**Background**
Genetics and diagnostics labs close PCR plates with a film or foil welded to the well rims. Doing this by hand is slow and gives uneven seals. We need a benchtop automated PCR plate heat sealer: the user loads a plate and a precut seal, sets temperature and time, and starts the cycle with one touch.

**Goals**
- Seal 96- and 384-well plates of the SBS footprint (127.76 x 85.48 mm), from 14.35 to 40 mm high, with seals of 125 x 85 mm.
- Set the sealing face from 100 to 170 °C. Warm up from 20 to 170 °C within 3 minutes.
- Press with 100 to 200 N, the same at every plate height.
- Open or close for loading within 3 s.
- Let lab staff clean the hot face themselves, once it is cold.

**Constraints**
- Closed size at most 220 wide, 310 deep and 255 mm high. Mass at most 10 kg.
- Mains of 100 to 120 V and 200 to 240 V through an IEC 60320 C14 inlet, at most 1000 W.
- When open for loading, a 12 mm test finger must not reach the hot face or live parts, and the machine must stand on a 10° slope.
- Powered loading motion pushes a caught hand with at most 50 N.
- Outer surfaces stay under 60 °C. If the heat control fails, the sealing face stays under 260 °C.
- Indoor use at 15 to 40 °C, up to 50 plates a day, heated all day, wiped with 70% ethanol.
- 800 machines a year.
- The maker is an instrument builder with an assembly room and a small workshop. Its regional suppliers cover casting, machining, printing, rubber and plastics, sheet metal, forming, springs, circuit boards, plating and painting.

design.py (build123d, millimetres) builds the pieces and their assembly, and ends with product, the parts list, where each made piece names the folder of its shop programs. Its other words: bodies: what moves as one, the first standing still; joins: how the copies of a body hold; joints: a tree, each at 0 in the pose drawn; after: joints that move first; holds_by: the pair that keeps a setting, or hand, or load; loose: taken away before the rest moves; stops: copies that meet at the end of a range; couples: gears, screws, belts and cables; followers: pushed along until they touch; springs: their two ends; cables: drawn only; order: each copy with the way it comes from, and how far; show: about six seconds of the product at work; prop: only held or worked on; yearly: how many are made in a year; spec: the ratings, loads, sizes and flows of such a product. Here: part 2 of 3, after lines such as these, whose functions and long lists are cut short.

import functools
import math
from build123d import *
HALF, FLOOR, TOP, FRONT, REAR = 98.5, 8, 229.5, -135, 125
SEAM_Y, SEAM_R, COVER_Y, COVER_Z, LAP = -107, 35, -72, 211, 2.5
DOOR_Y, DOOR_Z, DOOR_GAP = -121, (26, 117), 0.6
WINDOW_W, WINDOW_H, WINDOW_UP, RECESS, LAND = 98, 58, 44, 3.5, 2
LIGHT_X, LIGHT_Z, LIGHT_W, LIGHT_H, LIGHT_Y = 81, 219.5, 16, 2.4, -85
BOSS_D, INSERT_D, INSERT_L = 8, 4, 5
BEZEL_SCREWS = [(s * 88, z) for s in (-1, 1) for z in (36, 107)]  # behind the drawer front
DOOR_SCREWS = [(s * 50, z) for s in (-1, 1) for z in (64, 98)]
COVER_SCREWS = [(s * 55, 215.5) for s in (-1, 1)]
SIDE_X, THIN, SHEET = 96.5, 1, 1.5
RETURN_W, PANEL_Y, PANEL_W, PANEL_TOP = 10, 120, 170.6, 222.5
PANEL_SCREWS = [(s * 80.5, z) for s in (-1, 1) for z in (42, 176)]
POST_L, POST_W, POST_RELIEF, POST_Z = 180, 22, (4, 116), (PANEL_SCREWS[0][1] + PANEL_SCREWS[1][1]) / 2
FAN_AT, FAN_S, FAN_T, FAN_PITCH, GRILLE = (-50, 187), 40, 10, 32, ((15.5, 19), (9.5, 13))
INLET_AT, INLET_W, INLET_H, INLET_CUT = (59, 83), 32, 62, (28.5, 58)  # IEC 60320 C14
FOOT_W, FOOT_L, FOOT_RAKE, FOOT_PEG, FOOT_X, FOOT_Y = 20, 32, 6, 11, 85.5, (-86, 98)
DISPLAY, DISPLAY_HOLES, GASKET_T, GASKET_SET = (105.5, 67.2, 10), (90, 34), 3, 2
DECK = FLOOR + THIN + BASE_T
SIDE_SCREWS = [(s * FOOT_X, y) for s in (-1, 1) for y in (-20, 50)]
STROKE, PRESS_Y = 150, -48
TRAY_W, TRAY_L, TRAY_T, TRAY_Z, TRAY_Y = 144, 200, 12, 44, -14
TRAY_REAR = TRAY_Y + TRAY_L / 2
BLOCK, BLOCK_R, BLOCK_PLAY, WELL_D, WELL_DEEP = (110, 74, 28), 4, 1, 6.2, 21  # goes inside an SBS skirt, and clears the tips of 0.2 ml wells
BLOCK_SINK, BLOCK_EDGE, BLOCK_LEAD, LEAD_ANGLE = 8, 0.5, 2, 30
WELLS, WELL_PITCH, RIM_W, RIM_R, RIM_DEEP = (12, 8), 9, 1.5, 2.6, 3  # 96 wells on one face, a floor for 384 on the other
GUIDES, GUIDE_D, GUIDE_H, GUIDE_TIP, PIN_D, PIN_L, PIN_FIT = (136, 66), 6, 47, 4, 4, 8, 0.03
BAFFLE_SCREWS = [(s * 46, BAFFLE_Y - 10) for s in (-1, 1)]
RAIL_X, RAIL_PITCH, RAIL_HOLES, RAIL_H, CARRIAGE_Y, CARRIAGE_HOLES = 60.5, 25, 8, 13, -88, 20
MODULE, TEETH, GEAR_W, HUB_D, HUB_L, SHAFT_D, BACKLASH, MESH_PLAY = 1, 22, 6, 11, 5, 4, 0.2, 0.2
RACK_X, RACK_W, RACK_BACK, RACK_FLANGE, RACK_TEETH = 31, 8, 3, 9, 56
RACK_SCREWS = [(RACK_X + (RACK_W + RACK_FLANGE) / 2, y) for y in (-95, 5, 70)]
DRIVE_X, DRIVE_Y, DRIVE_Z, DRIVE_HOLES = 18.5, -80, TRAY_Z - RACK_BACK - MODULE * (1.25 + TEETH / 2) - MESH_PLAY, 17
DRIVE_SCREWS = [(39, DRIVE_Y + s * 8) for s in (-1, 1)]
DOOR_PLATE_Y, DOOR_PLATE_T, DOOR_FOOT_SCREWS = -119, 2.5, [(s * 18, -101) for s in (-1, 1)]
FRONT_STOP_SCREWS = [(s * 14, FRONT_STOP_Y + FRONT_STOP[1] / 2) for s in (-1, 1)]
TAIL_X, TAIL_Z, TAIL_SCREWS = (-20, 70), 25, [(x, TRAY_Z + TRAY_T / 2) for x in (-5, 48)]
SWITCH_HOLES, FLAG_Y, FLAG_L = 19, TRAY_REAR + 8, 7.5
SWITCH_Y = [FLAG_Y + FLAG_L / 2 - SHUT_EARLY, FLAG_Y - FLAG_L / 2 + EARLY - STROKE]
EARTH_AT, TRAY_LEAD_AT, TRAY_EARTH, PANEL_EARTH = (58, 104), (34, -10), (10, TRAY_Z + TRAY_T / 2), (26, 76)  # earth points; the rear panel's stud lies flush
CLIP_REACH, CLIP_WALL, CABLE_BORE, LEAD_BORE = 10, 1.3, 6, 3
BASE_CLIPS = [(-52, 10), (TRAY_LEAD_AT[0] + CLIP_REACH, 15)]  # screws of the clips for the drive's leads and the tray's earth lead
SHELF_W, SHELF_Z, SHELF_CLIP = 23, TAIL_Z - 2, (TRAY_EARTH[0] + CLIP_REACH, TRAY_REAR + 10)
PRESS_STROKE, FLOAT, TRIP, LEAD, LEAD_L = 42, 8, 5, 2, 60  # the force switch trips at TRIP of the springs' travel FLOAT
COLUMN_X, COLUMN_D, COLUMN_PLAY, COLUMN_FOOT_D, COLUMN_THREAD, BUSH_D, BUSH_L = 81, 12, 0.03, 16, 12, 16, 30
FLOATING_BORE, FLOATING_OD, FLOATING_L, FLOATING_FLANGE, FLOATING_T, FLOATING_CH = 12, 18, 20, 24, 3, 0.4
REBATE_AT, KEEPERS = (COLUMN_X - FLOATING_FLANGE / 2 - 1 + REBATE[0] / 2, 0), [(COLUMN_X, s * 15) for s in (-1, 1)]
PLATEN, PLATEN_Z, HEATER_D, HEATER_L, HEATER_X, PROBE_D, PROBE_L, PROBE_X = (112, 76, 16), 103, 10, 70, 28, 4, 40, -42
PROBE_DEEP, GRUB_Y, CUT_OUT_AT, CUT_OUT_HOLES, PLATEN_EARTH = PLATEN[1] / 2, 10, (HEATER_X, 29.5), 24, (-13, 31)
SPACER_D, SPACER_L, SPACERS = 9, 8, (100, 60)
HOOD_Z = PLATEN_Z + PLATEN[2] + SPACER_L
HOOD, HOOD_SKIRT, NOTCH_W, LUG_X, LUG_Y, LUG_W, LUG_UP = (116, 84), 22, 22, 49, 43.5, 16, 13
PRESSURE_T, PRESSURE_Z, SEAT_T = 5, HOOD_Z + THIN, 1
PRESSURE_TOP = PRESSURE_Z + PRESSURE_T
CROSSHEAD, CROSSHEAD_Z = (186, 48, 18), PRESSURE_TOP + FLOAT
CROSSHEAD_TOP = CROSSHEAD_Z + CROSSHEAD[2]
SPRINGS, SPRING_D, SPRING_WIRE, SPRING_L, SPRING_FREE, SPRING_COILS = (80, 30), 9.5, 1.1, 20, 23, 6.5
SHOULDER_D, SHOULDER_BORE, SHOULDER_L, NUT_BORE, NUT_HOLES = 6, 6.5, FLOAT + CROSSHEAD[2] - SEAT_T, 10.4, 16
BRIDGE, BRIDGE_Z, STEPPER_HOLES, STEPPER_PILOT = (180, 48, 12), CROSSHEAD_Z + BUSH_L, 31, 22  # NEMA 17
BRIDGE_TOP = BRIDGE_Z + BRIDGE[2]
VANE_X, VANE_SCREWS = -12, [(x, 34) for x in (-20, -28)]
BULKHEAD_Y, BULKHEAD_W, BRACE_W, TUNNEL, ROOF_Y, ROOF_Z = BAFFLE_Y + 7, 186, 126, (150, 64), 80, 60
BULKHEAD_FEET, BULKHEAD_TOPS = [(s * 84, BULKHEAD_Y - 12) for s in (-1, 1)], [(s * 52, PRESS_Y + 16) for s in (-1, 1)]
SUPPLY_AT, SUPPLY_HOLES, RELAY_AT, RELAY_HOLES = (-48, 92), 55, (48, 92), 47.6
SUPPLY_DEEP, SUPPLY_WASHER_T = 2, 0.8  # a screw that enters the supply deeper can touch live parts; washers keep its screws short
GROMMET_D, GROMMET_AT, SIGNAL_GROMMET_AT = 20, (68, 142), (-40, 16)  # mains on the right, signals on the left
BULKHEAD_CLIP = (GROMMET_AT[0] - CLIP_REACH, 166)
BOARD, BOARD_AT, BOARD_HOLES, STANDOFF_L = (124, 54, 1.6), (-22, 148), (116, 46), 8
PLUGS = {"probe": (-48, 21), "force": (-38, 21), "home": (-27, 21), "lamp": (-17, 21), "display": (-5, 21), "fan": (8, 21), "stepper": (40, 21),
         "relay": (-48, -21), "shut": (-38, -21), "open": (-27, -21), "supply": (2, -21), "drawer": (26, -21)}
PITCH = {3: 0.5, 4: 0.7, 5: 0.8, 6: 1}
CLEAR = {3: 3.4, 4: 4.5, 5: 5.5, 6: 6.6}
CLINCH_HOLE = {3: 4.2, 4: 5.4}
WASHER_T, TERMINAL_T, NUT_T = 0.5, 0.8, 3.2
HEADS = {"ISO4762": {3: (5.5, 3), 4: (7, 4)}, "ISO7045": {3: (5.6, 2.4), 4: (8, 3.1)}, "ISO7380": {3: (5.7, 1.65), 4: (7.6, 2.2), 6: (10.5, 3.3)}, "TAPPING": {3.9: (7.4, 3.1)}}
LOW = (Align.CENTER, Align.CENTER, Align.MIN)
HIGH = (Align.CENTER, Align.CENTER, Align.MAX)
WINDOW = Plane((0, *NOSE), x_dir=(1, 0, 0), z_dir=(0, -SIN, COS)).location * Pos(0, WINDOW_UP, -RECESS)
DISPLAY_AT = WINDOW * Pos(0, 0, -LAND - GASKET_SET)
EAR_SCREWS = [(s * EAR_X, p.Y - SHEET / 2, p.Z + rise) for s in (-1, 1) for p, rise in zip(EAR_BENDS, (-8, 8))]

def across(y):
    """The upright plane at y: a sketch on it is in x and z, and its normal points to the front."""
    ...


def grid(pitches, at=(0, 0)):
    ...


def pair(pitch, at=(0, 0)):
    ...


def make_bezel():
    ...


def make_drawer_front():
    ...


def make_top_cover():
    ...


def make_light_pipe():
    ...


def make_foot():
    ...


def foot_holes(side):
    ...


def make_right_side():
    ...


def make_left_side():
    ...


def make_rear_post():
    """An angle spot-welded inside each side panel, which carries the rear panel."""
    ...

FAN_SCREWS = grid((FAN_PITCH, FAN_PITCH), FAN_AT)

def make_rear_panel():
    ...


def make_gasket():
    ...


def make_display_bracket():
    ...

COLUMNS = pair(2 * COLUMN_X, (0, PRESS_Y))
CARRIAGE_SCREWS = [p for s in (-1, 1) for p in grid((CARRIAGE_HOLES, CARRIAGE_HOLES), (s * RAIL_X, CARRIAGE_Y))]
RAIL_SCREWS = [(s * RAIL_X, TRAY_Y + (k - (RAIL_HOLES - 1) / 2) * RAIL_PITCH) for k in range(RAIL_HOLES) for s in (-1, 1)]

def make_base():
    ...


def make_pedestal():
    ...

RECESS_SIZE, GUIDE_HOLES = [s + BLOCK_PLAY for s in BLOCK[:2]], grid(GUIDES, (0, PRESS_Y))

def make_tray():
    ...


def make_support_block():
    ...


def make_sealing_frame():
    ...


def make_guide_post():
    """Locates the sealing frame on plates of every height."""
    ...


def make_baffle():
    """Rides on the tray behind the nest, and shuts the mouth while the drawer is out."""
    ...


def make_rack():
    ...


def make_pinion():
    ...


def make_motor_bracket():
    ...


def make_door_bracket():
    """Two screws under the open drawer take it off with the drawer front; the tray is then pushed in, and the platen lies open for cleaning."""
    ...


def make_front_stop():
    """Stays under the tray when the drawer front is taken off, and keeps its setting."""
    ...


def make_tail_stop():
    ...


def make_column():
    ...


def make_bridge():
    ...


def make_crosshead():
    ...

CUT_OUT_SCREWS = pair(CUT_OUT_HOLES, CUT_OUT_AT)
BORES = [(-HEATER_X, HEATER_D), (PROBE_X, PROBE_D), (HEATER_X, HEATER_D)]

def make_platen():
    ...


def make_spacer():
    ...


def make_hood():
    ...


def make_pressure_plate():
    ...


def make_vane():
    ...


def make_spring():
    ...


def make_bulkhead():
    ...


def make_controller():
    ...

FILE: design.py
# Bought parts: their outsides, simplified, and the inside of the inlet's switch


@functools.cache
def make_screw(standard, d, length):
    head, high = HEADS[standard][d]
    with BuildPart() as screw:
        Cylinder(head / 2, high, align=LOW)
        fillet(screw.edges().sort_by(Axis.Z)[-1], high * (0.1 if standard == "ISO4762" else 0.6))
        Cylinder(d / 2, length, align=HIGH)
        with BuildSketch(Plane.XY.offset(high)):
            if standard in ("ISO4762", "ISO7380"):
                RegularPolygon(0.38 * d, 6)
            else:
                Rectangle(d, 0.22 * d)
                Rectangle(0.22 * d, d)
        extrude(amount=-0.55 * high, mode=Mode.SUBTRACT)
    return screw.part


@functools.cache
def make_round(steps, bore=0):
    """A turned standard part from its steps (diameter, from z, to z)."""
    with BuildPart() as piece:
        for d, z0, z1 in steps:
            with Locations((0, 0, z0)):
                Cylinder(d / 2, z1 - z0, align=LOW)
        if bore:
            Hole(bore / 2)
    return piece.part


def make_floating_bush():
    with BuildPart() as bush:
        with Locations((0, 0, FLOATING_T - FLOATING_L)):
            Cylinder(FLOATING_OD / 2, FLOATING_L, align=(Align.CENTER, Align.CENTER, Align.MIN))
        Cylinder(FLOATING_FLANGE / 2, FLOATING_T, align=(Align.CENTER, Align.CENTER, Align.MIN))
        Cylinder(FLOATING_BORE / 2, 3 * FLOATING_L, mode=Mode.SUBTRACT)
        rims = bush.edges().filter_by(GeomType.CIRCLE).group_by(Axis.Z)
        chamfer(rims[0] + rims[-1], FLOATING_CH)
    return bush.part


def make_lamp():
    with BuildPart() as lamp:
        add(make_round(((3.8, 0, 1), (3, 1, 3.7))))
        with Locations((0, 0, 3.7)):
            Sphere(1.5)
        Box(3, 0.5, 4, align=HIGH)
    return lamp.part


def make_ring_terminal():
    with BuildPart() as terminal:
        Cylinder(4, TERMINAL_T, align=LOW)
        Box(3, 9, TERMINAL_T, align=(Align.CENTER, Align.MIN, Align.MIN))
        with Locations(across(7) * Pos(0, 1.7)):
            Cylinder(1.8, 6, align=HIGH)
        split(bisect_by=Plane.XY)
        Hole(2.15)
    return terminal.part


def make_clip(bore):
    r = bore / 2 + CLIP_WALL
    with BuildPart() as clip:
        with Locations((-5, 0)):
            Box(CLIP_REACH + 5, 10, 1, align=(Align.MIN, Align.CENTER, Align.MIN))
        Hole(2.15)
        with Locations(Location((CLIP_REACH, 0, r), (90, 0, 0))):
            Cylinder(r, 10)
            Hole(bore / 2)
    return clip.part


def make_nut():
    with BuildPart() as nut:
        with BuildSketch():
            RegularPolygon(3.5, 6, major_radius=False)
            Circle(2, mode=Mode.SUBTRACT)
        extrude(amount=NUT_T)
    return nut.part


def make_rail():
    with BuildPart() as rail:
        Box(12, TRAY_L, 8, align=HIGH)
        with Locations(pair(12, (0, 0))), Locations((0, 0, -5.2)):
            Box(2, TRAY_L, 1.6, mode=Mode.SUBTRACT)
        with Locations(Location((0, 0, -8), (180, 0, 0))), GridLocations(1, RAIL_PITCH, 1, RAIL_HOLES):
            CounterBoreHole(1.75, 3, 4.5)
    return rail.part


def make_carriage():
    with BuildPart() as carriage:
        Box(27, 45.4, 10, align=LOW)
        with Locations((0, 0, RAIL_H - 8.15)):
            Box(12.1, 46, 10, align=LOW, mode=Mode.SUBTRACT)
        with Locations(pair(12, (0, 0))), Locations((0, 0, RAIL_H - 5.2)):
            Box(1.9, 45.4, 1.5)
        with Locations(grid((CARRIAGE_HOLES, CARRIAGE_HOLES))):
            Hole(1.5, 3.5)
    return carriage.part


def make_gear_motor():
    with BuildPart() as motor:
        Cylinder(12.5, 21, align=HIGH)
        Cylinder(12.2, 52, align=HIGH)
        Cylinder(3.5, 2.5, align=LOW)
        Hole(2.03, 6)
        with Locations(pair(DRIVE_HOLES)):
            Hole(1.5, 4)
        with Locations([(x, 0, -52) for x, _ in pair(16)]):
            Box(0.5, 2.5, 4, align=HIGH)
    return motor.part


def make_gear_motor_shaft():
    with BuildPart() as shaft:
        add(make_round(((SHAFT_D - 0.02, -5.9, 12),)))
        with Locations((0, 1.5, 3.2)):
            Box(4, 2, 9, align=(Align.CENTER, Align.MIN, Align.MIN), mode=Mode.SUBTRACT)
    return shaft.part


def make_stepper():
    with BuildPart() as motor:
        Box(42.3, 42.3, 40, align=LOW)
        chamfer(motor.edges().filter_by(Axis.Z), 4.5)
        Cylinder(STEPPER_PILOT / 2, 2, align=HIGH)
        Hole(4.05)
        with Locations(grid((STEPPER_HOLES, STEPPER_HOLES))):
            Hole(1.5, 4.5)
        with Locations((0, 22, 34)):
            Box(16, 6, 6)
    return motor.part


def make_lead_screw():
    with BuildPart() as screw:
        add(make_round(((8, -LEAD_L, 39.5),)))
        with Locations((0, 0, 39.5)):  # a screwdriver in this slot raises the platen when the power is off
            Box(8, 1.2, 2, align=HIGH, mode=Mode.SUBTRACT)
    return screw.part


def make_lead_nut():
    with BuildPart() as nut:
        add(make_round(((10.2, -1.5, 13.5), (22, 0, 3.5)), 8))
        with PolarLocations(NUT_HOLES / 2, 4):
            Hole(1.75)
    return nut.part


def make_slot_switch():
    with BuildPart() as switch:
        Box(24.6, 6.2, 2.5, align=LOW)
        Box(12.5, 6.2, 11, align=LOW)
        with Locations((0, 0, 3.5)):
            Box(3.2, 7, 8, align=LOW, mode=Mode.SUBTRACT)
        with Locations(pair(SWITCH_HOLES)):
            Hole(1.6)
    return switch.part


def make_heater():
    with BuildPart() as heater:
        Cylinder(HEATER_D / 2 - 0.02, HEATER_L, align=HIGH)
        with Locations(pair(4)):
            Cylinder(1, 8, align=LOW)
    return heater.part


def make_cut_out():
    with BuildPart() as cut_out:
        with BuildSketch():
            SlotCenterToCenter(CUT_OUT_HOLES, 8)
        extrude(amount=0.8)
        add(make_round(((16.2, 0, 4.5), (15, 4.5, 13), (3, 13, 16))))
        with Locations([(x, 0, 13) for x, _ in pair(12)]):
            Box(0.8, 6.3, 9, align=LOW)
        with Locations(pair(CUT_OUT_HOLES)):
            Hole(CLEAR[3] / 2)
    return cut_out.part


def make_supply():
    with BuildPart() as supply:
        Box(78, 51, 28, align=LOW)
        with Locations((-32, 0, 14)):
            Box(14, 51, 14, align=LOW, mode=Mode.SUBTRACT)
            with GridLocations(1, 9.5, 1, 5):
                Cylinder(3, 2, align=LOW)
        with Locations((7, 0, 28)), GridLocations(8, 8, 7, 5):
            Hole(2.2, 1)
        with Locations(pair(SUPPLY_HOLES)):
            Hole(1.5, SUPPLY_DEEP)
    return supply.part


def make_relay():
    with BuildPart() as relay:
        Box(60, 45, 21, align=LOW)
        with Locations([(x, 0, 3) for x, _ in pair(RELAY_HOLES + 2.4)]):
            Box(12, 11, 20, align=LOW, mode=Mode.SUBTRACT)
        with Locations([(*p, 21) for p in grid((44, 25.4))]):
            Cylinder(4, 2, align=LOW)
        with Locations(pair(RELAY_HOLES)):
            Hole(CLEAR[4] / 2)
    return relay.part


def make_display():
    with BuildPart() as display:
        Box(*DISPLAY, align=HIGH)
        with Locations((0, 0, -DISPLAY[2])):
            Box(14, 7, 5, align=HIGH)
            with Locations(grid(DISPLAY_HOLES)):
                Hole(1.5, 4.5)
    return display.part


def make_fan_frame():
    with BuildPart() as frame:
        with BuildSketch():
            RectangleRounded(FAN_S, FAN_S, 3)
            Circle(18.7, mode=Mode.SUBTRACT)
            with Locations(grid((FAN_PITCH, FAN_PITCH))):
                Circle(1.55, mode=Mode.SUBTRACT)
        extrude(amount=-FAN_T)
        Cylinder(10.5, 2, align=HIGH)
        for turn in (0, 90):
            Box(FAN_S - 1, 2, 2, rotation=(0, 0, turn), align=HIGH)
        Cylinder(1.5, FAN_T - 2, align=HIGH)
    return frame.part


def make_fan_rotor():
    with BuildPart() as rotor:
        add(make_round(((21, 0.5 - FAN_T, -2.3),)))
        with PolarLocations(13.5, 7), Locations((0, 0, -6)):
            Box(8, 9, 0.8, rotation=(35, 0, 0))
        Hole(1.53, FAN_T - 1.9)
    return rotor.part


ROCKER, ROCKER_Y, SELECTOR, SELECTOR_Y = (16, 9), 0, (10, 3.5), 17.5
INLET_TABS = {"live": (-7, 20), "neutral": (7, 20), "earth": (0, -10), "hot": (-9, 6), "first": (0, 6), "second": (9, 6)}  # the last three are the selector's

# Inside the inlet's switch, each pole has a sprung plunger that rides over a see-saw blade
PIVOT_Z, ROCKER_TILT, ROCKER_BACK, POLE_Y = 1, 9, 2, (-2.5, 2.5)
BARREL_D, BARREL_L, BARREL_BORE, BARREL_SEAT, PLUNGER_D, PLUNGER_L, PLUNGER_STROKE = 3.8, 11, 2.6, 1, 2.5, 6, 1.5
CLICK_D, CLICK_WIRE, CLICK_L, CLICK_FREE, CLICK_COILS, CLICK_RATE = 2.4, 0.3, 6, 8, 9, 1
BLADE, BLADE_TILT, FULCRUM_R, FULCRUM_PLAY = (12, 4, 0.8), 15, 0.4, 0.1
CONTACT_X, CONTACT_R, CONTACT_W, CHAMBER, CHAMBER_UNDER = 5, 0.6, 2, (13, 4.2), 3
PLUNGER_REACH = BARREL_SEAT + CLICK_L + PLUNGER_L - PLUNGER_D / 2
FULCRUM_DEEP = (PLUNGER_REACH * math.cos(math.radians(ROCKER_TILT + BLADE_TILT)) + PLUNGER_D / 2 + BLADE[2]) / math.cos(math.radians(BLADE_TILT))
ROCKER_DIP = ROCKER_BACK * math.cos(math.radians(ROCKER_TILT)) + ROCKER[0] / 2 * math.sin(math.radians(ROCKER_TILT))


def pole_chamber():
    """The room of one pole about its fulcrum, less the terminal that the blade rocks on, the blade's rest and the fixed contact."""
    drop = math.sin(math.radians(BLADE_TILT))
    with BuildPart() as chamber:
        with BuildSketch(Plane.XZ):
            with Locations((0, -CHAMBER_UNDER)):
                Rectangle(CHAMBER[0], CHAMBER_UNDER + FULCRUM_DEEP, align=LOW[1:])
            with Locations((0, -CHAMBER_UNDER / 2)):
                SlotCenterToCenter(CHAMBER_UNDER, 2 * FULCRUM_R, rotation=90, mode=Mode.SUBTRACT)
            with Locations(((CONTACT_W - CHAMBER[0]) / 2, -BLADE[0] / 2 * drop), (CONTACT_X, -CONTACT_X * drop - CONTACT_R)):
                Rectangle(CONTACT_W, CHAMBER_UNDER, align=HIGH[1:], mode=Mode.SUBTRACT)
        extrude(amount=CHAMBER[1] / 2, both=True)
    return chamber.part


def make_inlet():
    with BuildPart() as inlet:
        with BuildSketch():
            RectangleRounded(INLET_W, INLET_H, 3)
        extrude(amount=3)
        chamfer(inlet.edges().group_by(Axis.Z)[-1], 1)
        with BuildSketch():
            RectangleRounded(INLET_CUT[0] - 0.2, INLET_CUT[1] - 0.2, 1.5)
        extrude(amount=-28)
        with BuildSketch(Plane.XZ):  # snaps behind the panel
            Polygon((-INLET_CUT[0] / 2 - 0.5, -SHEET), (-INLET_CUT[0] / 2 + 0.2, -7), (INLET_CUT[0] / 2 - 0.2, -7), (INLET_CUT[0] / 2 + 0.5, -SHEET), align=None)
        extrude(amount=5, both=True)
        with BuildSketch(Plane.XY.offset(3)):  # C14 mouth
            with Locations((0, -17.5)):
                Rectangle(24.5, 16.5)
            chamfer(vertices().group_by(Axis.Y)[0], 4.5)
        extrude(amount=-17, mode=Mode.SUBTRACT)
        with Locations((-7, -15.5, -14), (7, -15.5, -14)):
            Box(2, 4, 12, align=LOW)
        with Locations((0, -19.5, -14)):
            Box(2, 4, 15, align=LOW)
        with Locations((0, ROCKER_Y, PIVOT_Z - ROCKER_DIP)):  # the well's floor stops the rocker both ways
            Box(ROCKER[0] + 1.6, ROCKER[1] + 0.2, 8, align=LOW, mode=Mode.SUBTRACT)
        with Locations([(0, ROCKER_Y + y, PIVOT_Z - FULCRUM_DEEP) for y in POLE_Y]):
            add(pole_chamber(), mode=Mode.SUBTRACT)
        with Locations((0, 0, 3)):
            with Locations((0, SELECTOR_Y)):
                Box(*SELECTOR, 2, align=HIGH, mode=Mode.SUBTRACT)
            with Locations((0, 10.5)):  # seam of the fuse door
                Box(27, 35, 0.6, align=HIGH, mode=Mode.SUBTRACT)
                Box(26, 34, 0.6, align=HIGH)
            with Locations((0, ROCKER_Y)):
                Box(ROCKER[0] + 1.6, ROCKER[1] + 0.2, 1, align=HIGH, mode=Mode.SUBTRACT)
            with Locations((0, SELECTOR_Y)):
                Box(*SELECTOR, 1, align=HIGH, mode=Mode.SUBTRACT)
        with Locations([(*p, -28) for p in INLET_TABS.values()]):
            Box(0.8, 6.3, 8, align=HIGH)
        with Locations(Plane.XZ * Pos(0, PIVOT_Z)):
            Cylinder(1.05, ROCKER[1] + 3, mode=Mode.SUBTRACT)
    return inlet.part


def make_rocker():
    with BuildPart() as rocker:
        with BuildSketch(Plane.XZ):
            Polygon((-ROCKER[0] / 2, -ROCKER_BACK), (ROCKER[0] / 2, -ROCKER_BACK), (ROCKER[0] / 2, 4.2), (0, 3), (-ROCKER[0] / 2, 4.2), align=None)
        extrude(amount=ROCKER[1] / 2, both=True)
        Cylinder(1, ROCKER[1] + 2.8, rotation=(90, 0, 0))
        with Locations([(0, y, -BARREL_L) for y in POLE_Y]):  # barrels for the springs and plungers
            Cylinder(BARREL_D / 2, BARREL_L, align=LOW)
            Cylinder(BARREL_BORE / 2, BARREL_L - BARREL_SEAT, align=LOW, mode=Mode.SUBTRACT)
    return rocker.part


def make_plunger():
    with BuildPart() as plunger:
        with BuildSketch(Plane.XZ):
            Rectangle(PLUNGER_D / 2, PLUNGER_L - PLUNGER_D / 2, align=(Align.MIN, Align.MAX))
            with Locations((0, PLUNGER_D / 2 - PLUNGER_L)):
                Circle(PLUNGER_D / 2)
            split(bisect_by=Plane.YZ)
        revolve(axis=Axis.Z)
    return plunger.part


def make_contact_blade():
    with BuildPart() as blade:
        with BuildSketch(Plane.XZ):
            Rectangle(BLADE[0], BLADE[2], align=LOW[1:])
            with Locations((0, -FULCRUM_PLAY)):  # the notch keeps the blade on its fulcrum
                Circle(FULCRUM_R + FULCRUM_PLAY, mode=Mode.SUBTRACT)
            with Locations((CONTACT_X, 0)):
                Circle(CONTACT_R)
        extrude(amount=BLADE[1] / 2, both=True)
    return blade.part


def make_selector():
    with BuildPart() as selector:
        Box(*SELECTOR, 1.5, align=LOW)
    return selector.part


PLATE, PLATE_DECK, FOIL = (127.76, 85.48, 16), 14.5, (125, 85, 0.1)  # SBS plate


def make_pcr_plate():
    with BuildPart() as well:
        with BuildSketch(Plane.XZ):
            Polygon((0, 1), (1.3, 1), (2.95, 11), (2.95, PLATE_DECK), (3.3, PLATE_DECK), (3.3, PLATE[2]), (2.65, PLATE[2]), (2.65, 11), (1, 1.4), (0, 1.4), align=None)
        revolve(axis=Axis.Z)
    with BuildPart() as plate:
        for less, high in ((0, 2.41), (4, PLATE_DECK + 1)):
            with BuildSketch():
                RectangleRounded(PLATE[0] - less, PLATE[1] - less, 3.2 - less / 4)
            extrude(amount=high)
        Box(PLATE[0] - 7, PLATE[1] - 7, PLATE_DECK, align=LOW, mode=Mode.SUBTRACT)
        with GridLocations(WELL_PITCH, WELL_PITCH, *WELLS):
            Hole(3.1)
            add(well.part)
    return plate.part


def make_foil():
    with BuildPart() as foil:
        Box(*FOIL, align=LOW)
    return foil.part


# Places
UP, DOWN, LEFT, RIGHT, FORE, AFT = (0, 0, 1), (0, 0, -1), (-1, 0, 0), (1, 0, 0), (0, -1, 0), (0, 1, 0)


def facing(way, x, y, z):
    """A place whose z axis points that way."""
    return Plane((x, y, z), x_dir=AFT if way[0] else LEFT if way == AFT else RIGHT, z_dir=way).location


def level(way, places, z, y=0):
    return [facing(way, px, py + y, z) for px, py in places]


def upright(way, places, y):
    return [facing(way, x, y, z) for x, z in places]


BASE_Z, BULKHEAD_BACK, PLATEN_TOP = FLOOR + THIN, BULKHEAD_Y + SHEET, PLATEN_Z + PLATEN[2]
BLOCK_Z = TRAY_Z + TRAY_T - BLOCK_SINK
PLATE_Z = BLOCK_Z + BLOCK[2] - PLATE_DECK
FOIL_Z = PLATE_Z + PLATE[2]
BORE_Z, SWITCH_BACK, BOARD_Y = PLATEN_Z + PLATEN[2] / 2, PRESS_Y + BRIDGE[1] / 2, BULKHEAD_Y + STANDOFF_L
PLATEN_BACK = PRESS_Y + PLATEN[1] / 2
PROBE_END = PLATEN_BACK + PROBE_L - PROBE_DEEP + 0.5
DRIVE_AT = facing(RIGHT, DRIVE_X, DRIVE_Y, DRIVE_Z)
PINION_AT = DRIVE_AT * Pos(0, 0, RACK_X - GEAR_W / 2 - HUB_L - DRIVE_X) * Rot(Z=-90)
INLET = facing(AFT, INLET_AT[0], PANEL_Y + SHEET, INLET_AT[1])
ROCKER_AT = INLET * Location((0, ROCKER_Y, PIVOT_Z), (0, ROCKER_TILT, 0))
PLUNGERS = [ROCKER_AT * Pos(0, y, -BARREL_SEAT - CLICK_L) for y in POLE_Y]
BLADES = [INLET * Location((0, ROCKER_Y + y, PIVOT_Z - FULCRUM_DEEP), (0, -BLADE_TILT, 0)) for y in POLE_Y]
FAN = facing(AFT, FAN_AT[0], PANEL_Y, FAN_AT[1])
SWITCHES = level(UP, [(TAIL_X[0], y) for y in SWITCH_Y], DECK) + upright(AFT, [(VANE_X, CROSSHEAD_Z + CROSSHEAD[2] / 2), (VANE_X, BRIDGE_Z + BRIDGE[2] / 2)], SWITCH_BACK)
INSERTS = [facing(AFT, *p) for p in EAR_SCREWS] + upright(AFT, DOOR_SCREWS, DOOR_PLATE_Y)
HOOD_CLIPS = [(s * LUG_X, HOOD_Z + LUG_UP) for s in (-1, 1)]
CLINCH_NUTS = {  # by the sheet that holds them
    "Rear post-1": upright(FORE, PANEL_SCREWS[:2], PANEL_Y - SHEET), "Rear post-2": upright(FORE, PANEL_SCREWS[2:], PANEL_Y - SHEET), "Rear panel-1": upright(FORE, COVER_SCREWS, PANEL_Y),
    "Left side-1": upright(AFT, BEZEL_SCREWS[:2], SEAM_Y - LAP + THIN), "Right side-1": upright(AFT, BEZEL_SCREWS[2:], SEAM_Y - LAP + THIN),
    "Hood-1": upright(FORE, HOOD_CLIPS, PRESS_Y + LUG_Y - THIN), "Bulkhead-1": upright(FORE, [*pair(RELAY_HOLES, RELAY_AT), BULKHEAD_CLIP], BULKHEAD_Y), "Tail stop-1": level(DOWN, [SHELF_CLIP], SHELF_Z - SHEET)}
CLINCHED = [(sheet, at) for sheet, places in CLINCH_NUTS.items() for at in places]
CABLE_CLIPS, LEAD_CLIPS = ([at * Rot(Z=180) for at in places] for places in (
    upright(AFT, HOOD_CLIPS[1:], PRESS_Y + LUG_Y) + upright(AFT, [BULKHEAD_CLIP], BULKHEAD_BACK) + level(UP, BASE_CLIPS[:1], DECK),
    upright(AFT, HOOD_CLIPS[:1], PRESS_Y + LUG_Y) + level(UP, [SHELF_CLIP], SHELF_Z) + level(UP, BASE_CLIPS[1:], DECK)))
GROMMETS = [facing(AFT, GROMMET_AT[0], BULKHEAD_Y, GROMMET_AT[1]), Pos(*SIGNAL_GROMMET_AT, BRIDGE_TOP)]
STUD = facing(FORE, PANEL_EARTH[0], PANEL_Y, PANEL_EARTH[1])
EARTH_SEATS = [Location((*EARTH_AT, DECK), (0, 0, -90)), Pos(0, PRESS_Y) * Pos(*PLATEN_EARTH, PLATEN_TOP), STUD, Pos(*TRAY_LEAD_AT, DECK), upright(AFT, [TRAY_EARTH], TRAY_REAR + SHEET)[0] * Rot(Z=180)]
LOCK_WASHERS = EARTH_SEATS + level(DOWN, SIDE_SCREWS, FLOOR)  # each bites into the sheet under it
ON_WASHER = [at * Pos(0, 0, WASHER_T) for at in LOCK_WASHERS]
EARTHS = ON_WASHER[:5] + [ON_WASHER[2] * Location((0, 0, NUT_T + k * TERMINAL_T), (0, 0, turn)) for k, turn in ((1, 180), (2, 90))]  # the inlet's lead lies alone under the stud's first nut
ON_TERMINAL = [at * Pos(0, 0, TERMINAL_T) for at in EARTHS]
FEET = [Location((s * FOOT_X, y, 0), (0, 0, 180 * (y > 0))) for s in (-1, 1) for y in FOOT_Y]
SCREWS = {  # standard, thread, length, places
    "Motor screw": ("ISO7045", 3, 5, [DRIVE_AT * Pos(x, 0, SHEET) for x, _ in pair(DRIVE_HOLES)]),
    "Bracket screw": ("ISO4762", 3, 5, level(UP, DRIVE_SCREWS, DECK + SHEET)),
    "Switch screw": ("ISO4762", 3, 6, [at * Pos(x, 0, 2.5) for at in SWITCHES for x, _ in pair(SWITCH_HOLES)]),
    "Rail screw": ("ISO4762", 3, 8, level(DOWN, RAIL_SCREWS, TRAY_Z - 3.5)),
    "Rack screw": ("ISO7380", 3, 8, level(DOWN, RACK_SCREWS, TRAY_Z - RACK_BACK)),
    "Front stop screw": ("ISO7380", 3, 6, level(DOWN, FRONT_STOP_SCREWS, TRAY_Z - SHEET)),
    "Tail screw": ("ISO7380", 4, 8, upright(AFT, TAIL_SCREWS, TRAY_REAR + SHEET)),
    "Carriage screw": ("ISO4762", 3, 25, level(DOWN, CARRIAGE_SCREWS, BASE_Z)),
    "Baffle screw": ("ISO7380", 4, 8, level(UP, BAFFLE_SCREWS, TRAY_Z + TRAY_T + SHEET)),
    "Column screw": ("ISO7380", 6, 12, level(DOWN, COLUMNS, BASE_Z - 1.6)),
    "Bridge screw": ("ISO7380", 6, 16, level(UP, COLUMNS, BRIDGE_TOP)),
    "Keeper screw": ("ISO7045", 3, 6, level(DOWN, KEEPERS, CROSSHEAD_Z - 0.8, PRESS_Y)),
    "Stepper screw": ("ISO4762", 3, 16, level(DOWN, grid((STEPPER_HOLES, STEPPER_HOLES)), BRIDGE_Z, PRESS_Y)),
    "Nut screw": ("ISO4762", 3, 10, [Pos(0, PRESS_Y, CROSSHEAD_TOP + 3.5) * Rot(Z=90 * k) * Pos(NUT_HOLES / 2) for k in range(4)]),
    "Platen screw": ("ISO4762", 4, 20, level(UP, grid(SPACERS), PRESSURE_TOP + WASHER_T, PRESS_Y)),
    "Cut-out screw": ("ISO7045", 3, 6, level(UP, CUT_OUT_SCREWS, PLATEN_TOP + 0.8, PRESS_Y)),
    "Earth screw": ("ISO7045", 4, 6, [ON_TERMINAL[k] for k in (0, 1, 3)]),
    "Tray earth screw": ("ISO7045", 4, 8, [ON_TERMINAL[4]]),
    "Clip screw": ("ISO7045", 4, 6, [at * Pos(0, 0, 1) for at in CABLE_CLIPS + LEAD_CLIPS]),
    "Vane screw": ("ISO7380", 3, 5, level(UP, VANE_SCREWS, PRESSURE_TOP + THIN, PRESS_Y)),

    "Bulkhead screw": ("ISO7380", 4, 6, level(UP, BULKHEAD_FEET, DECK + SHEET)),
    "Brace screw": ("ISO7380", 4, 10, level(UP, BULKHEAD_TOPS, BRIDGE_TOP + SHEET)),
    "Supply screw": ("ISO7045", 3, 4, upright(FORE, pair(SUPPLY_HOLES, SUPPLY_AT), BULKHEAD_Y - SUPPLY_WASHER_T)),
    "Relay screw": ("ISO7045", 4, 8, upright(AFT, pair(RELAY_HOLES, RELAY_AT), BULKHEAD_BACK + 3)),
    "Board screw": ("ISO7045", 3, 6, upright(AFT, grid(BOARD_HOLES, BOARD_AT), BOARD_Y + BOARD[2])),
    "Side screw": ("ISO7380", 4, 6, ON_WASHER[5:]),
    "Foot screw": ("ISO7380", 4, 8, level(DOWN, foot_holes(-1)[0] + foot_holes(1)[0], FLOOR - 3)),
    "Display screw": ("ISO7045", 3, 5, [DISPLAY_AT * Location((*p, -DISPLAY[2] - SHEET), (180, 0, 0)) for p in grid(DISPLAY_HOLES)]),
    "Case screw": ("ISO4762", 3, 6, [at * Pos(0, 0, (SHEET, DOOR_PLATE_T)[k // 4]) for k, at in enumerate(INSERTS)]),
    "Bezel screw": ("ISO7380", 4, 16, upright(FORE, BEZEL_SCREWS, DOOR_Y)),
    "Door screw": ("ISO4762", 4, 8, level(DOWN, DOOR_FOOT_SCREWS, TRAY_Z - DOOR_PLATE_T)),
    "Fan screw": ("TAPPING", 3.9, 9.5, upright(AFT, FAN_SCREWS, PANEL_Y + SHEET)),
    "Panel screw": ("ISO7045", 4, 6, upright(AFT, PANEL_SCREWS, PANEL_Y + SHEET)),
    "Cover screw": ("ISO7045", 4, 8, upright(AFT, COVER_SCREWS, REAR + 0.5)),
}


def copies(piece, places):
    return [place * piece for place in places]


def screws(name):
    return copies(make_screw(*SCREWS[name][:3]), SCREWS[name][3])


if __name__ == "__main__":
    press = Pos(0, PRESS_Y, 0)
    assembly = Compound(children=[
        Pos(0, 0, BASE_Z) * make_base(),  # Base-1
        Location() * make_bezel(),  # Bezel-1
        Location() * make_top_cover(),  # Top cover-1
        Location() * make_drawer_front(),  # Drawer front-1
        Location() * make_left_side(),  # Left side-1
        Location() * make_right_side(),  # Right side-1
        *copies(make_rear_post(), [Location((0, 0, POST_Z), (0, turn, 0)) for turn in (180, 0)]),  # Rear post
        Location() * make_rear_panel(),  # Rear panel-1
        *copies(make_foot(), FEET),  # Foot
        Location() * make_light_pipe(),  # Light pipe-1
        facing(FORE, LIGHT_X - 3, LIGHT_Y + 7.5, LIGHT_Z) * make_lamp(),  # Lamp-1
        WINDOW * Pos(0, 0, -LAND - GASKET_T) * make_gasket(),  # Gasket-1
        DISPLAY_AT * make_display(),  # Touch display-1
        Location() * make_display_bracket(),  # Display bracket-1
        Pos(0, 0, TRAY_Z) * make_tray(),  # Tray-1
        *copies(make_rail(), level(UP, pair(2 * RAIL_X), TRAY_Z, TRAY_Y)),  # Rail
        *copies(make_carriage(), level(UP, pair(2 * RAIL_X), TRAY_Z - RAIL_H, CARRIAGE_Y)),  # Carriage
        *copies(make_pedestal(), level(UP, pair(2 * RAIL_X), DECK, CARRIAGE_Y)),  # Pedestal
        Pos(0, 0, TRAY_Z) * make_rack(),  # Rack-1
        PINION_AT * make_pinion(),  # Pinion-1
        facing(UP, RACK_X - (GEAR_W + HUB_L) / 2, DRIVE_Y, DRIVE_Z + 5.5) * make_round(((3, -4, 0),)),  # Pinion set screw-1
        DRIVE_AT * make_gear_motor(),  # Drawer motor-1
        DRIVE_AT * make_gear_motor_shaft(),  # Drawer motor shaft-1
        Location() * make_motor_bracket(),  # Motor bracket-1
        Location() * make_door_bracket(),  # Door bracket-1
        Location() * make_front_stop(),  # Front stop-1
        Location() * make_tail_stop(),  # Tail stop-1
        Location() * make_baffle(),  # Baffle-1
        *copies(make_guide_post(), level(UP, GUIDE_HOLES, TRAY_Z + TRAY_T)),  # Guide post
        *copies(make_slot_switch(), SWITCHES),  # Optical switch
        press * Pos(0, 0, BLOCK_Z) * make_support_block(),  # Support block-1
        press * Pos(0, 0, PLATE_Z) * make_pcr_plate(),  # PCR plate-1
        press * Pos(0, 0, FOIL_Z) * make_foil(),  # Foil-1
        press * Pos(0, 0, FOIL_Z + FOIL[2]) * make_sealing_frame(),  # Sealing frame-1
        *copies(make_column(), level(UP, COLUMNS, DECK)),  # Column
        *copies(make_round(((18, 0, 1.6),), 6.4), level(DOWN, COLUMNS, BASE_Z)),  # Column washer
        press * Pos(0, 0, BRIDGE_Z) * make_bridge(),  # Bridge-1
        press * Pos(0, 0, BRIDGE_TOP) * make_stepper(),  # Press motor-1
        press * Pos(0, 0, BRIDGE_TOP) * make_lead_screw(),  # Lead screw-1
        press * Pos(0, 0, CROSSHEAD_TOP) * make_lead_nut(),  # Lead nut-1
        press * Pos(0, 0, CROSSHEAD_Z) * make_crosshead(),  # Crosshead-1
        Pos(*COLUMNS[0], CROSSHEAD_Z) * make_round(((BUSH_D + 0.04, 0, BUSH_L),), COLUMN_D + 0.02),  # Bush-1
        facing(DOWN, *COLUMNS[1], CROSSHEAD_Z + FLOATING_T) * make_floating_bush(),  # Floating bush-1
        *copies(make_round(((9, 0, 0.8),), 3.2), level(DOWN, KEEPERS, CROSSHEAD_Z, PRESS_Y)),  # Keeper washer
        *copies(make_round(((10, 0, SEAT_T),), 5.3), level(UP, grid(SPRINGS), PRESSURE_TOP, PRESS_Y)),  # Shoulder washer
        *copies(make_spring(), level(UP, grid(SPRINGS), PRESSURE_TOP + SEAT_T, PRESS_Y)),  # Press spring
        *copies(make_round(((10, 0, 4.5), (SHOULDER_D, -SHOULDER_L, 0), (5, -SHOULDER_L - 9.5, -SHOULDER_L))), level(UP, grid(SPRINGS), CROSSHEAD_TOP, PRESS_Y)),  # Shoulder screw
        press * Pos(0, 0, PRESSURE_Z) * make_pressure_plate(),  # Pressure plate-1
        press * Pos(0, 0, PRESSURE_TOP) * make_vane(),  # Vane-1
        press * Pos(0, 0, HOOD_Z) * make_hood(),  # Hood-1
        *copies(make_spacer(), level(UP, grid(SPACERS), PLATEN_TOP, PRESS_Y)),  # Spacer
        *copies(make_round(((9, 0, WASHER_T),), 4.3), level(UP, grid(SPACERS), PRESSURE_TOP, PRESS_Y)),  # Wave washer
        *copies(make_clip(CABLE_BORE), CABLE_CLIPS),  # Cable clip
        *copies(make_clip(LEAD_BORE), LEAD_CLIPS),  # Lead clip
        press * Pos(0, 0, PLATEN_Z) * make_platen(),  # Platen-1
        *copies(make_heater(), upright(AFT, pair(2 * HEATER_X, (0, BORE_Z)), PLATEN_BACK)),  # Cartridge heater
        facing(AFT, PROBE_X, PROBE_END, BORE_Z) * make_round(((PROBE_D, -PROBE_L, 0),)),  # Temperature sensor-1
        *copies(make_round(((3, 0, 4),)), [Pos(x, PRESS_Y + GRUB_Y, BORE_Z + d / 2 - 0.02) for x, d in BORES]),  # Heater set screw
        press * Pos(*CUT_OUT_AT, PLATEN_TOP) * make_cut_out(),  # Thermal cut-out-1
        *copies(make_ring_terminal(), EARTHS),  # Earth terminal
        *copies(make_round(((8, 0, WASHER_T),), 4.3), LOCK_WASHERS),  # Lock washer
        STUD * Pos(0, 0, -SHEET) * make_round(((4, 0, 12),)),  # Earth stud-1
        *copies(make_nut(), ON_TERMINAL[2::4]),  # Earth nut
        Location() * make_bulkhead(),  # Bulkhead-1
        *copies(make_round(((25, -2, 0), (GROMMET_D, 0, SHEET), (25, SHEET, SHEET + 2)), 15), GROMMETS),  # Grommet
        facing(AFT, SUPPLY_AT[0], BULKHEAD_BACK, SUPPLY_AT[1]) * make_supply(),  # Power supply-1
        *copies(make_round(((9, 0, SUPPLY_WASHER_T),), 3.2), upright(FORE, pair(SUPPLY_HOLES, SUPPLY_AT), BULKHEAD_Y)),  # Supply washer
        facing(AFT, RELAY_AT[0], BULKHEAD_BACK, RELAY_AT[1]) * make_relay(),  # Solid state relay-1
        facing(AFT, BOARD_AT[0], BOARD_Y, BOARD_AT[1]) * make_controller(),  # Controller board-1
        *copies(make_round(((CLINCH_HOLE[3], 0, STANDOFF_L),), 3), upright(AFT, grid(BOARD_HOLES, BOARD_AT), BULKHEAD_Y)),  # Standoff
        FAN * make_fan_frame(),  # Fan-1
        FAN * make_fan_rotor(),  # Fan rotor-1
        INLET * make_inlet(),  # Mains inlet-1
        ROCKER_AT * make_rocker(),  # Rocker-1
        *copies(make_round(((CLICK_D, 0, CLICK_L),), CLICK_D - 2 * CLICK_WIRE), PLUNGERS),  # Rocker spring
        *copies(make_plunger(), PLUNGERS),  # Plunger
        *copies(make_contact_blade(), BLADES),  # Contact blade
        INLET * Pos(0, SELECTOR_Y, 1) * make_selector(),  # Voltage selector-1
        *copies(make_round(((INSERT_D, -INSERT_L, 0),), 3), INSERTS),  # Insert
        *copies(make_round(((CLINCH_HOLE[4], -0.9, 0), (7.9, 0, 2)), 4), [at for _, at in CLINCHED]),  # Clinch nut
        *screws("Motor screw"),  # Motor screw
        *screws("Bracket screw"),  # Bracket screw
        *screws("Switch screw"),  # Switch screw
        *screws("Rail screw"),  # Rail screw
        *screws("Rack screw"),  # Rack screw
        *screws("Front stop screw"),  # Front stop screw
        *screws("Tail screw"),  # Tail screw
        *screws("Carriage screw"),  # Carriage screw
        *screws("Baffle screw"),  # Baffle screw
        *screws("Keeper screw"),  # Keeper screw
        *screws("Column screw"),  # Column screw
        *screws("Bridge screw"),  # Bridge screw
        *screws("Stepper screw"),  # Stepper screw
        *screws("Nut screw"),  # Nut screw
        *screws("Platen screw"),  # Platen screw
        *screws("Cut-out screw"),  # Cut-out screw
        *screws("Earth screw"),  # Earth screw
        *screws("Clip screw"),  # Clip screw
        *screws("Tray earth screw"),  # Tray earth screw
        *screws("Vane screw"),  # Vane screw
        *screws("Bulkhead screw"),  # Bulkhead screw
        *screws("Brace screw"),  # Brace screw
        *screws("Supply screw"),  # Supply screw
        *screws("Relay screw"),  # Relay screw
        *screws("Board screw"),  # Board screw
        *screws("Side screw"),  # Side screw
        *screws("Foot screw"),  # Foot screw
        *screws("Display screw"),  # Display screw
        *screws("Case screw"),  # Case screw
        *screws("Bezel screw"),  # Bezel screw
        *screws("Door screw"),  # Door screw
        *screws("Fan screw"),  # Fan screw
        *screws("Panel screw"),  # Panel screw
        *screws("Cover screw"),  # Cover screw
    ])


def each(name, first=1, last=None):
    """The copies of a piece, by name."""
    return [f"{name}-{k}" for k in range(first, (last or len(SCREWS[name][3])) + 1)]


def nuts(sheet):
    return [f"Clinch nut-{k}" for k, (host, _) in enumerate(CLINCHED, 1) if host == sheet]


def put(names, way=UP, travel=260, **more):
    return {"put": [names] if isinstance(names, str) else names, "from": way, "travel": travel, **more}


def made(folder, material, finish, **more):
    return {"folder": folder, "material": material, "finish": finish, **more}


def bought(name, material, finish, grams, threads=()):
    return {"bought": name, "material": material, "finish": finish, "grams": grams,
            "threads": [{"male": male, "d": d, "pitch": PITCH.get(d, LEAD), "from": (*p, z0), "to": (*p, z1)} for male, d, places, z0, z1 in threads for p in places]}


def wire(d, colour, *stops):
    """A lead through stops (body, point, direction); a stop of two items lies on the frame."""
    return {"d": d, "finish": colour, "through": [["frame", *stop][-3:] for stop in stops]}


def act(name, joint, start, end, grip, at, curve, *by):
    return {"act": name, "joint": joint, "from": start, "to": end, "grip": grip, "at": tuple(at.position), "hold": "Base-1", "by": list(by), "curve": curve, "source": "worked"}


def lower(name, ware, grip, at, weight):
    return act(name, f"lift {ware}", LIFTS[ware], 0, grip, at, [[LIFTS[ware], -weight], [0, -weight]])


def tap(x, y):
    return {"act": "key press", "mate": "touchscreen", "grip": "Touch display-1", "at": tuple((DISPLAY_AT * Pos(x, y)).position), "hold": "Base-1", "by": ["the touch film"], "curve": [[0, 0], [0.1, 1]], "source": "worked"}


def plug(name, shift=0):
    x, z = BOARD_AT[0] - PLUGS[name][0] + shift, BOARD_AT[1] + PLUGS[name][1]
    return ((x, BOARD_Y + BOARD[2], z), FORE)


def grommet(n, k, way):
    return (tuple((GROMMETS[n] * Rot(Z=60 * k) * Pos(4.5, 0, SHEET / 2)).position), way)


def cable_clip(n, k, way, d=2):
    return (tuple((CABLE_CLIPS[n] * Pos(CLIP_REACH, 0, CABLE_BORE / 2 + CLIP_WALL) * Rot(Y=60 * k) * Pos((CABLE_BORE - d) / 2)).position), way)


def lead_clip(n, way):
    return (tuple((LEAD_CLIPS[n] * Pos(CLIP_REACH, 0, LEAD_BORE / 2 + CLIP_WALL)).position), way)


def harness(k):
    """One of the six mains leads from the head: through its clip, a slack loop and the grommet, to the clip on the bulkhead."""
    return [("head", *cable_clip(0, k, UP)), ((74 + k, 12, 168 + k), AFT), grommet(0, k, AFT), cable_clip(1, k, UP), ((62 + 2 * k, 68, 165), DOWN)]


def inlet_tab(name, way=FORE):
    return (tuple((INLET * Pos(*INLET_TABS[name], -36)).position), way)


def earth(k, way):
    return (tuple((EARTHS[k] * Pos(0, 13, 1.7)).position), way)


def supply_terminal(k, way=FORE):
    return ((SUPPLY_AT[0] + 32, BULKHEAD_BACK + 16, SUPPLY_AT[1] + 9.5 * (k - 2)), way)


def relay_terminal(i, j, way=FORE):
    return ((RELAY_AT[0] + 22 * i, BULKHEAD_BACK + 23, RELAY_AT[1] + 12.7 * j), way)


def heater_lead(s, side, way):
    return ("head", (s * HEATER_X + 2 * side, PLATEN_BACK + 8, BORE_Z), way)


def cut_out_tab(s, way):
    return ("head", (CUT_OUT_AT[0] + 6 * s, PRESS_Y + CUT_OUT_AT[1], PLATEN_TOP + 22), way)


CREAM, PAINT = "#dcd9c8 plastic", "#cfc8b0 paint"
STEPPER, RAILS = "lead screw stepper motor NEMA 17 x 40, 1.7 A, Tr8 x 2, 60 long, slotted rear end", "profile rail and carriage miniature 12, long, 200 long, 3.72 kN"
GEAR_MOTOR, FAN_UNIT = "gear motor 25 mm, 24 V 4 W, 60 rpm, 0.2 N m", "axial fan 40 x 40 x 10, 24 V 1.2 W, 11 m3/h"
INLET_UNIT = ("IEC C14 inlet module 250 V 10 A with two-pole switch, two 5 x 20 fuses T 8 A, filter and series-parallel voltage selector, snap-in; "
              f"rocker 4 N, on compression springs {CLICK_WIRE} x {CLICK_D} x {CLICK_FREE}, {CLICK_COILS} coils, free length {CLICK_FREE}, {CLICK_RATE} N/mm")
OPEN, PRESSED = STROKE / (math.pi * MODULE * TEETH) * 360, PRESS_STROKE / LEAD * 360
SEALED = (PLATEN_Z - FOIL_Z - FOIL[2] + TRIP) / LEAD * 360
LIFTS = {"frame": 240, "foil": 215, "plate": 205, "block": 185}
PLATE_GRIP, FRAME_GRIP = Pos(0, PRESS_Y - PLATE[1] / 2 + 2, PLATE_Z + 9), Pos((GUIDES[0] + SHEET) / 2, PRESS_Y, FOIL_Z - 4)
POLES = ((-1, "black plastic"), (1, "red plastic"))
BESIDE_TRAY = [((-84, 70, 45), UP), ((-70, 78, 112), UP)]
OVER_BULKHEAD = ((-10, 60, 192), DOWN)

product = {
    "name": "Benchtop PCR plate heat sealer",
    "yearly": 800,
    "pieces": {
        "Bezel": made("bezel", "PC-ABS V0", CREAM),
        "Top cover": made("top_cover", "PC-ABS V0", CREAM),
        "Drawer front": made("drawer_front", "PC-ABS V0", CREAM),
        "Light pipe": made("light_pipe", "PC", "#2fd048 plastic"),
        "Foot": made("foot", "TPE", "#1f9a56 plastic"),
        "Rack": made("rack", "acetal (POM)", "white plastic"),
        "Left side": made("left_side", "steel DC01", PAINT),
        "Right side": made("right_side", "steel DC01", PAINT),
        "Rear post": made("rear_post", "steel DC01", PAINT),
        "Rear panel": made("rear_panel", "steel DC01", PAINT),
        "Base": made("base", "mild steel S235", PAINT),
        "Bulkhead": made("bulkhead", "galvanised steel DX51D", "zinc steel"),
        "Display bracket": made("display_bracket", "galvanised steel DX51D", "zinc steel"),
        "Motor bracket": made("motor_bracket", "galvanised steel DX51D", "zinc steel"),
        "Door bracket": made("door_bracket", "stainless steel 304", "stainless steel"),
        "Front stop": made("front_stop", "stainless steel 304", "stainless steel"),
        "Tail stop": made("tail_stop", "galvanised steel DX51D", "zinc steel"),
        "Baffle": made("baffle", "stainless steel 304", "stainless steel"),
        "Guide post": made("guide_post", "stainless steel 303", "stainless steel"),
        "Hood": made("hood", "stainless steel 304", "stainless steel"),
        "Vane": made("vane", "stainless steel 304", "stainless steel"),
        "Sealing frame": made("sealing_frame", "stainless steel 304", "stainless steel"),
        "Pressure plate": made("pressure_plate", "aluminium 6061-T6", "aluminium"),
        "Gasket": made("gasket", "foam", "black foam"),
        "Tray": made("tray", "aluminium 6061-T6", "black anodised aluminium"),
        "Support block": made("support_block", "aluminium 6061-T6", "anodised aluminium"),
        "Pedestal": made("pedestal", "aluminium 6061-T6", "aluminium"),
        "Bridge": made("bridge", "aluminium 6061-T6", "aluminium"),
        "Crosshead": made("crosshead", "aluminium 6061-T6", "anodised aluminium"),
        "Platen": made("platen", "aluminium 6061-T6", "dark grey PTFE coat"),
        "Column": made("column", "stainless steel 420", "ground steel"),
        "Spacer": made("spacer", "PEEK", "#b8a080 plastic"),
        "Pinion": made("pinion", "brass C360", "brass"),
        "Press spring": made("press_spring", "spring steel", "steel"),
        "Controller board": made("controller_board", "FR4", "green"),
        "Touch display": bought("4.3 inch serial touch display module, 480 x 272, 5 V 1.3 W", "glass", "#16202c plastic", 95, [(False, 3, grid(DISPLAY_HOLES), -DISPLAY[2], 4.5 - DISPLAY[2])]),
        "Lamp": {"bought": "LED 3", "finish": "green"},
        "Rail": bought(RAILS, "bearing steel", "ground steel", 130),
        "Carriage": bought(RAILS, "bearing steel", "ground steel", 54, [(False, 3, grid((CARRIAGE_HOLES, CARRIAGE_HOLES)), 0, 3.5)]),
        "Drawer motor": bought(GEAR_MOTOR, "steel", "zinc steel", 88, [(False, 3, pair(DRIVE_HOLES), 0, -4)]),
        "Drawer motor shaft": bought(GEAR_MOTOR, "steel", "steel", 2),
        "Press motor": bought(STEPPER, "steel", "black paint", 274, [(False, 3, grid((STEPPER_HOLES, STEPPER_HOLES)), 0, 4.5)]),
        "Lead screw": bought(STEPPER, "stainless steel 304", "rolled steel", 20, [(True, 8, [(0, 0)], -3, -LEAD_L)]),  # ordered cut to length
        "Lead nut": bought("flanged lead screw nut Tr8 x 2", "bronze", "bronze", 14, [(False, 8, [(0, 0)], -1.5, 13.5)]),
        "Bush": bought("sintered bronze bush 12 x 16 x 30", "sintered bronze", "bronze", 18),
        "Floating bush": bought("flanged sintered bush 12 x 18 x 20, flange 24 x 3", "sintered bronze", "bronze", 23),
        "Keeper washer": bought("large washer ISO7093 M3, 9 x 0.8", "steel", "zinc steel", 0.35),
        "Column washer": bought("large washer ISO7093 M6, 18 x 1.6", "steel", "zinc steel", 2.8),
        "Shoulder washer": {"bought": "ISO7089 M5"},  # 300 HV; spreads the shoulder's narrow seat over the aluminium
        "Shoulder screw": bought("shoulder screw ISO 7379, 6 x 25, M5, with locking patch", "hardened steel", "blackened steel", 9, [(True, 5, [(0, 0)], -SHOULDER_L, -SHOULDER_L - 9.5)]),
        "Optical switch": bought("slotted optical switch, 3.2 mm gap, 5 V, with leads", "PBT", "black plastic", 3),
        "Cartridge heater": bought("heating cartridge with PTFE leads, 10 mm by 70 mm, 120 V 400 W", "stainless steel 304", "stainless steel", 26),
        "Temperature sensor": bought("Pt1000 temperature sensor 4 x 40, to 400 C", "stainless steel 304", "stainless steel", 4),
        "Thermal cut-out": bought("ceramic bimetal thermal cut-out, 230 C, hand reset, 250 V 10 A", "steatite ceramic", "white ceramic", 8),
        "Earth terminal": bought("bare ring terminal M4, nickel, 1.5 mm2", "nickel", "nickel", 0.9),
        "Lock washer": bought("toothed lock washer M4, DIN 6797 A", "stainless spring steel 301", "stainless steel", 0.1),
        "Wave washer": {"bought": "DIN137 M4"},  # keeps the spacers clamped as they warm and creep
        "Cable clip": bought("P-clip 6 mm with silicone liner, for M4", "stainless steel 304", "stainless steel", 2),
        "Lead clip": bought("P-clip 3 mm with silicone liner, for M4", "stainless steel 304", "stainless steel", 1.4),
        "Earth stud": {"bought": "STUD M4x12", "finish": PAINT},  # its flush head is painted with the panel; its thread and the pad round it are masked
        "Earth nut": {"bought": "ISO4032 M4"},
        "Grommet": bought("grommet 15 x 20 for 1.5 mm sheet", "silicone", "black rubber", 2),
        "Power supply": bought("enclosed power supply 24 V 25 W, 1.1 A, 78 x 51 x 28", "aluminium", "aluminium", 140, [(False, 3, pair(SUPPLY_HOLES), 0, SUPPLY_DEEP)]),
        "Supply washer": bought("large washer ISO7093 M3, 9 x 0.8", "steel", "zinc steel", 0.35),
        "Solid state relay": bought("solid state relay 10 A, 24 to 380 V AC, control 3 to 32 V DC", "potted PBT on aluminium", "white plastic", 103),
        "Fan": bought(FAN_UNIT, "PBT-GF30", "black plastic", 10),
        "Fan rotor": bought(FAN_UNIT, "PBT-GF30", "black plastic", 7),
        "Mains inlet": bought(INLET_UNIT, "PA6", "black plastic", 60),
        "Rocker": bought(INLET_UNIT, "PA6", "black plastic", 1.5),
        "Rocker spring": bought(INLET_UNIT, "spring steel", "steel", 0.04),
        "Plunger": bought(INLET_UNIT, "PA6", "white plastic", 0.03),
        "Contact blade": bought(INLET_UNIT, "brass", "silver", 0.35),
        "Voltage selector": bought(INLET_UNIT, "PA6", "red plastic", 0.5),
        "PCR plate": {**bought("96-well PCR plate, full skirt", "PP", "white plastic", 25), "prop": True},
        "Foil": bought("heat sealing foil 125 x 85", "aluminium", "aluminium", 1.6),
        "Pinion set screw": {"bought": "ISO4026 M3x4"},
        "Heater set screw": bought("set screw M3 x 4, flat point", "stainless steel 304", "stainless steel", 0.15, [(True, 3, [(0, 0)], 0, 4)]),
        "Insert": {"bought": f"INSERT M3x{INSERT_L}"},
        "Clinch nut": {"bought": "CLINCH M4"},  # those in the stainless hood are the hardened grade
        "Standoff": {"bought": f"STANDOFF M3x{STANDOFF_L}"},
        **{name: {"bought": f"{standard} {'M' * (d in PITCH)}{d}x{length}", "finish": "blackened steel" if name == "Fan screw" else "stainless steel"} for name, (standard, d, length, _) in SCREWS.items()},
    },
    "bodies": {
        "frame": ["Base-1"],
        "drawer": ["Tray-1", "Rail-1", "Rail-2", "Rack-1", "Front stop-1", *each("Front stop screw"), "Tail stop-1", "Door bracket-1", "Drawer front-1", *each("Rail screw"), *each("Rack screw"), *each("Tail screw"), *each("Door screw"), *each("Case screw", 5, 8), *each("Insert", 5, 8),
                   "Baffle-1", *each("Baffle screw"), *each("Guide post", 1, 4), "Earth terminal-5", "Lock washer-5", "Tray earth screw-1", "Lead clip-2", "Clip screw-5", *nuts("Tail stop-1")],
        "pinion": ["Pinion-1", "Drawer motor shaft-1", "Pinion set screw-1"],
        "lead screw": ["Lead screw-1"],
        "crosshead": ["Crosshead-1", "Bush-1", "Floating bush-1", *each("Keeper washer", 1, 2), *each("Keeper screw"), "Lead nut-1", *each("Nut screw"), "Optical switch-3", *each("Switch screw", 5, 6), *each("Press spring", 1, 4)],
        "head": ["Platen-1", "Pressure plate-1", "Hood-1", "Vane-1", "Thermal cut-out-1", "Temperature sensor-1", "Earth terminal-2", "Lock washer-2", "Earth screw-2", *each("Cartridge heater", 1, 2), *each("Heater set screw", 1, 3),
                 *each("Spacer", 1, 4), *each("Shoulder screw", 1, 4), *each("Shoulder washer", 1, 4), *each("Platen screw"), *each("Wave washer", 1, 4), *each("Cut-out screw"), *each("Vane screw"),
                 "Cable clip-1", "Lead clip-1", "Clip screw-1", "Clip screw-4", *nuts("Hood-1")],
        "block": ["Support block-1"], "plate": ["PCR plate-1"], "foil": ["Foil-1"], "sealing frame": ["Sealing frame-1"],
        "fan rotor": ["Fan rotor-1"], "rocker": ["Rocker-1", *each("Rocker spring", 1, 2)],
        **{f"plunger {k}": [f"Plunger-{k}"] for k in (1, 2)}, **{f"blade {k}": [f"Contact blade-{k}"] for k in (1, 2)},
    },
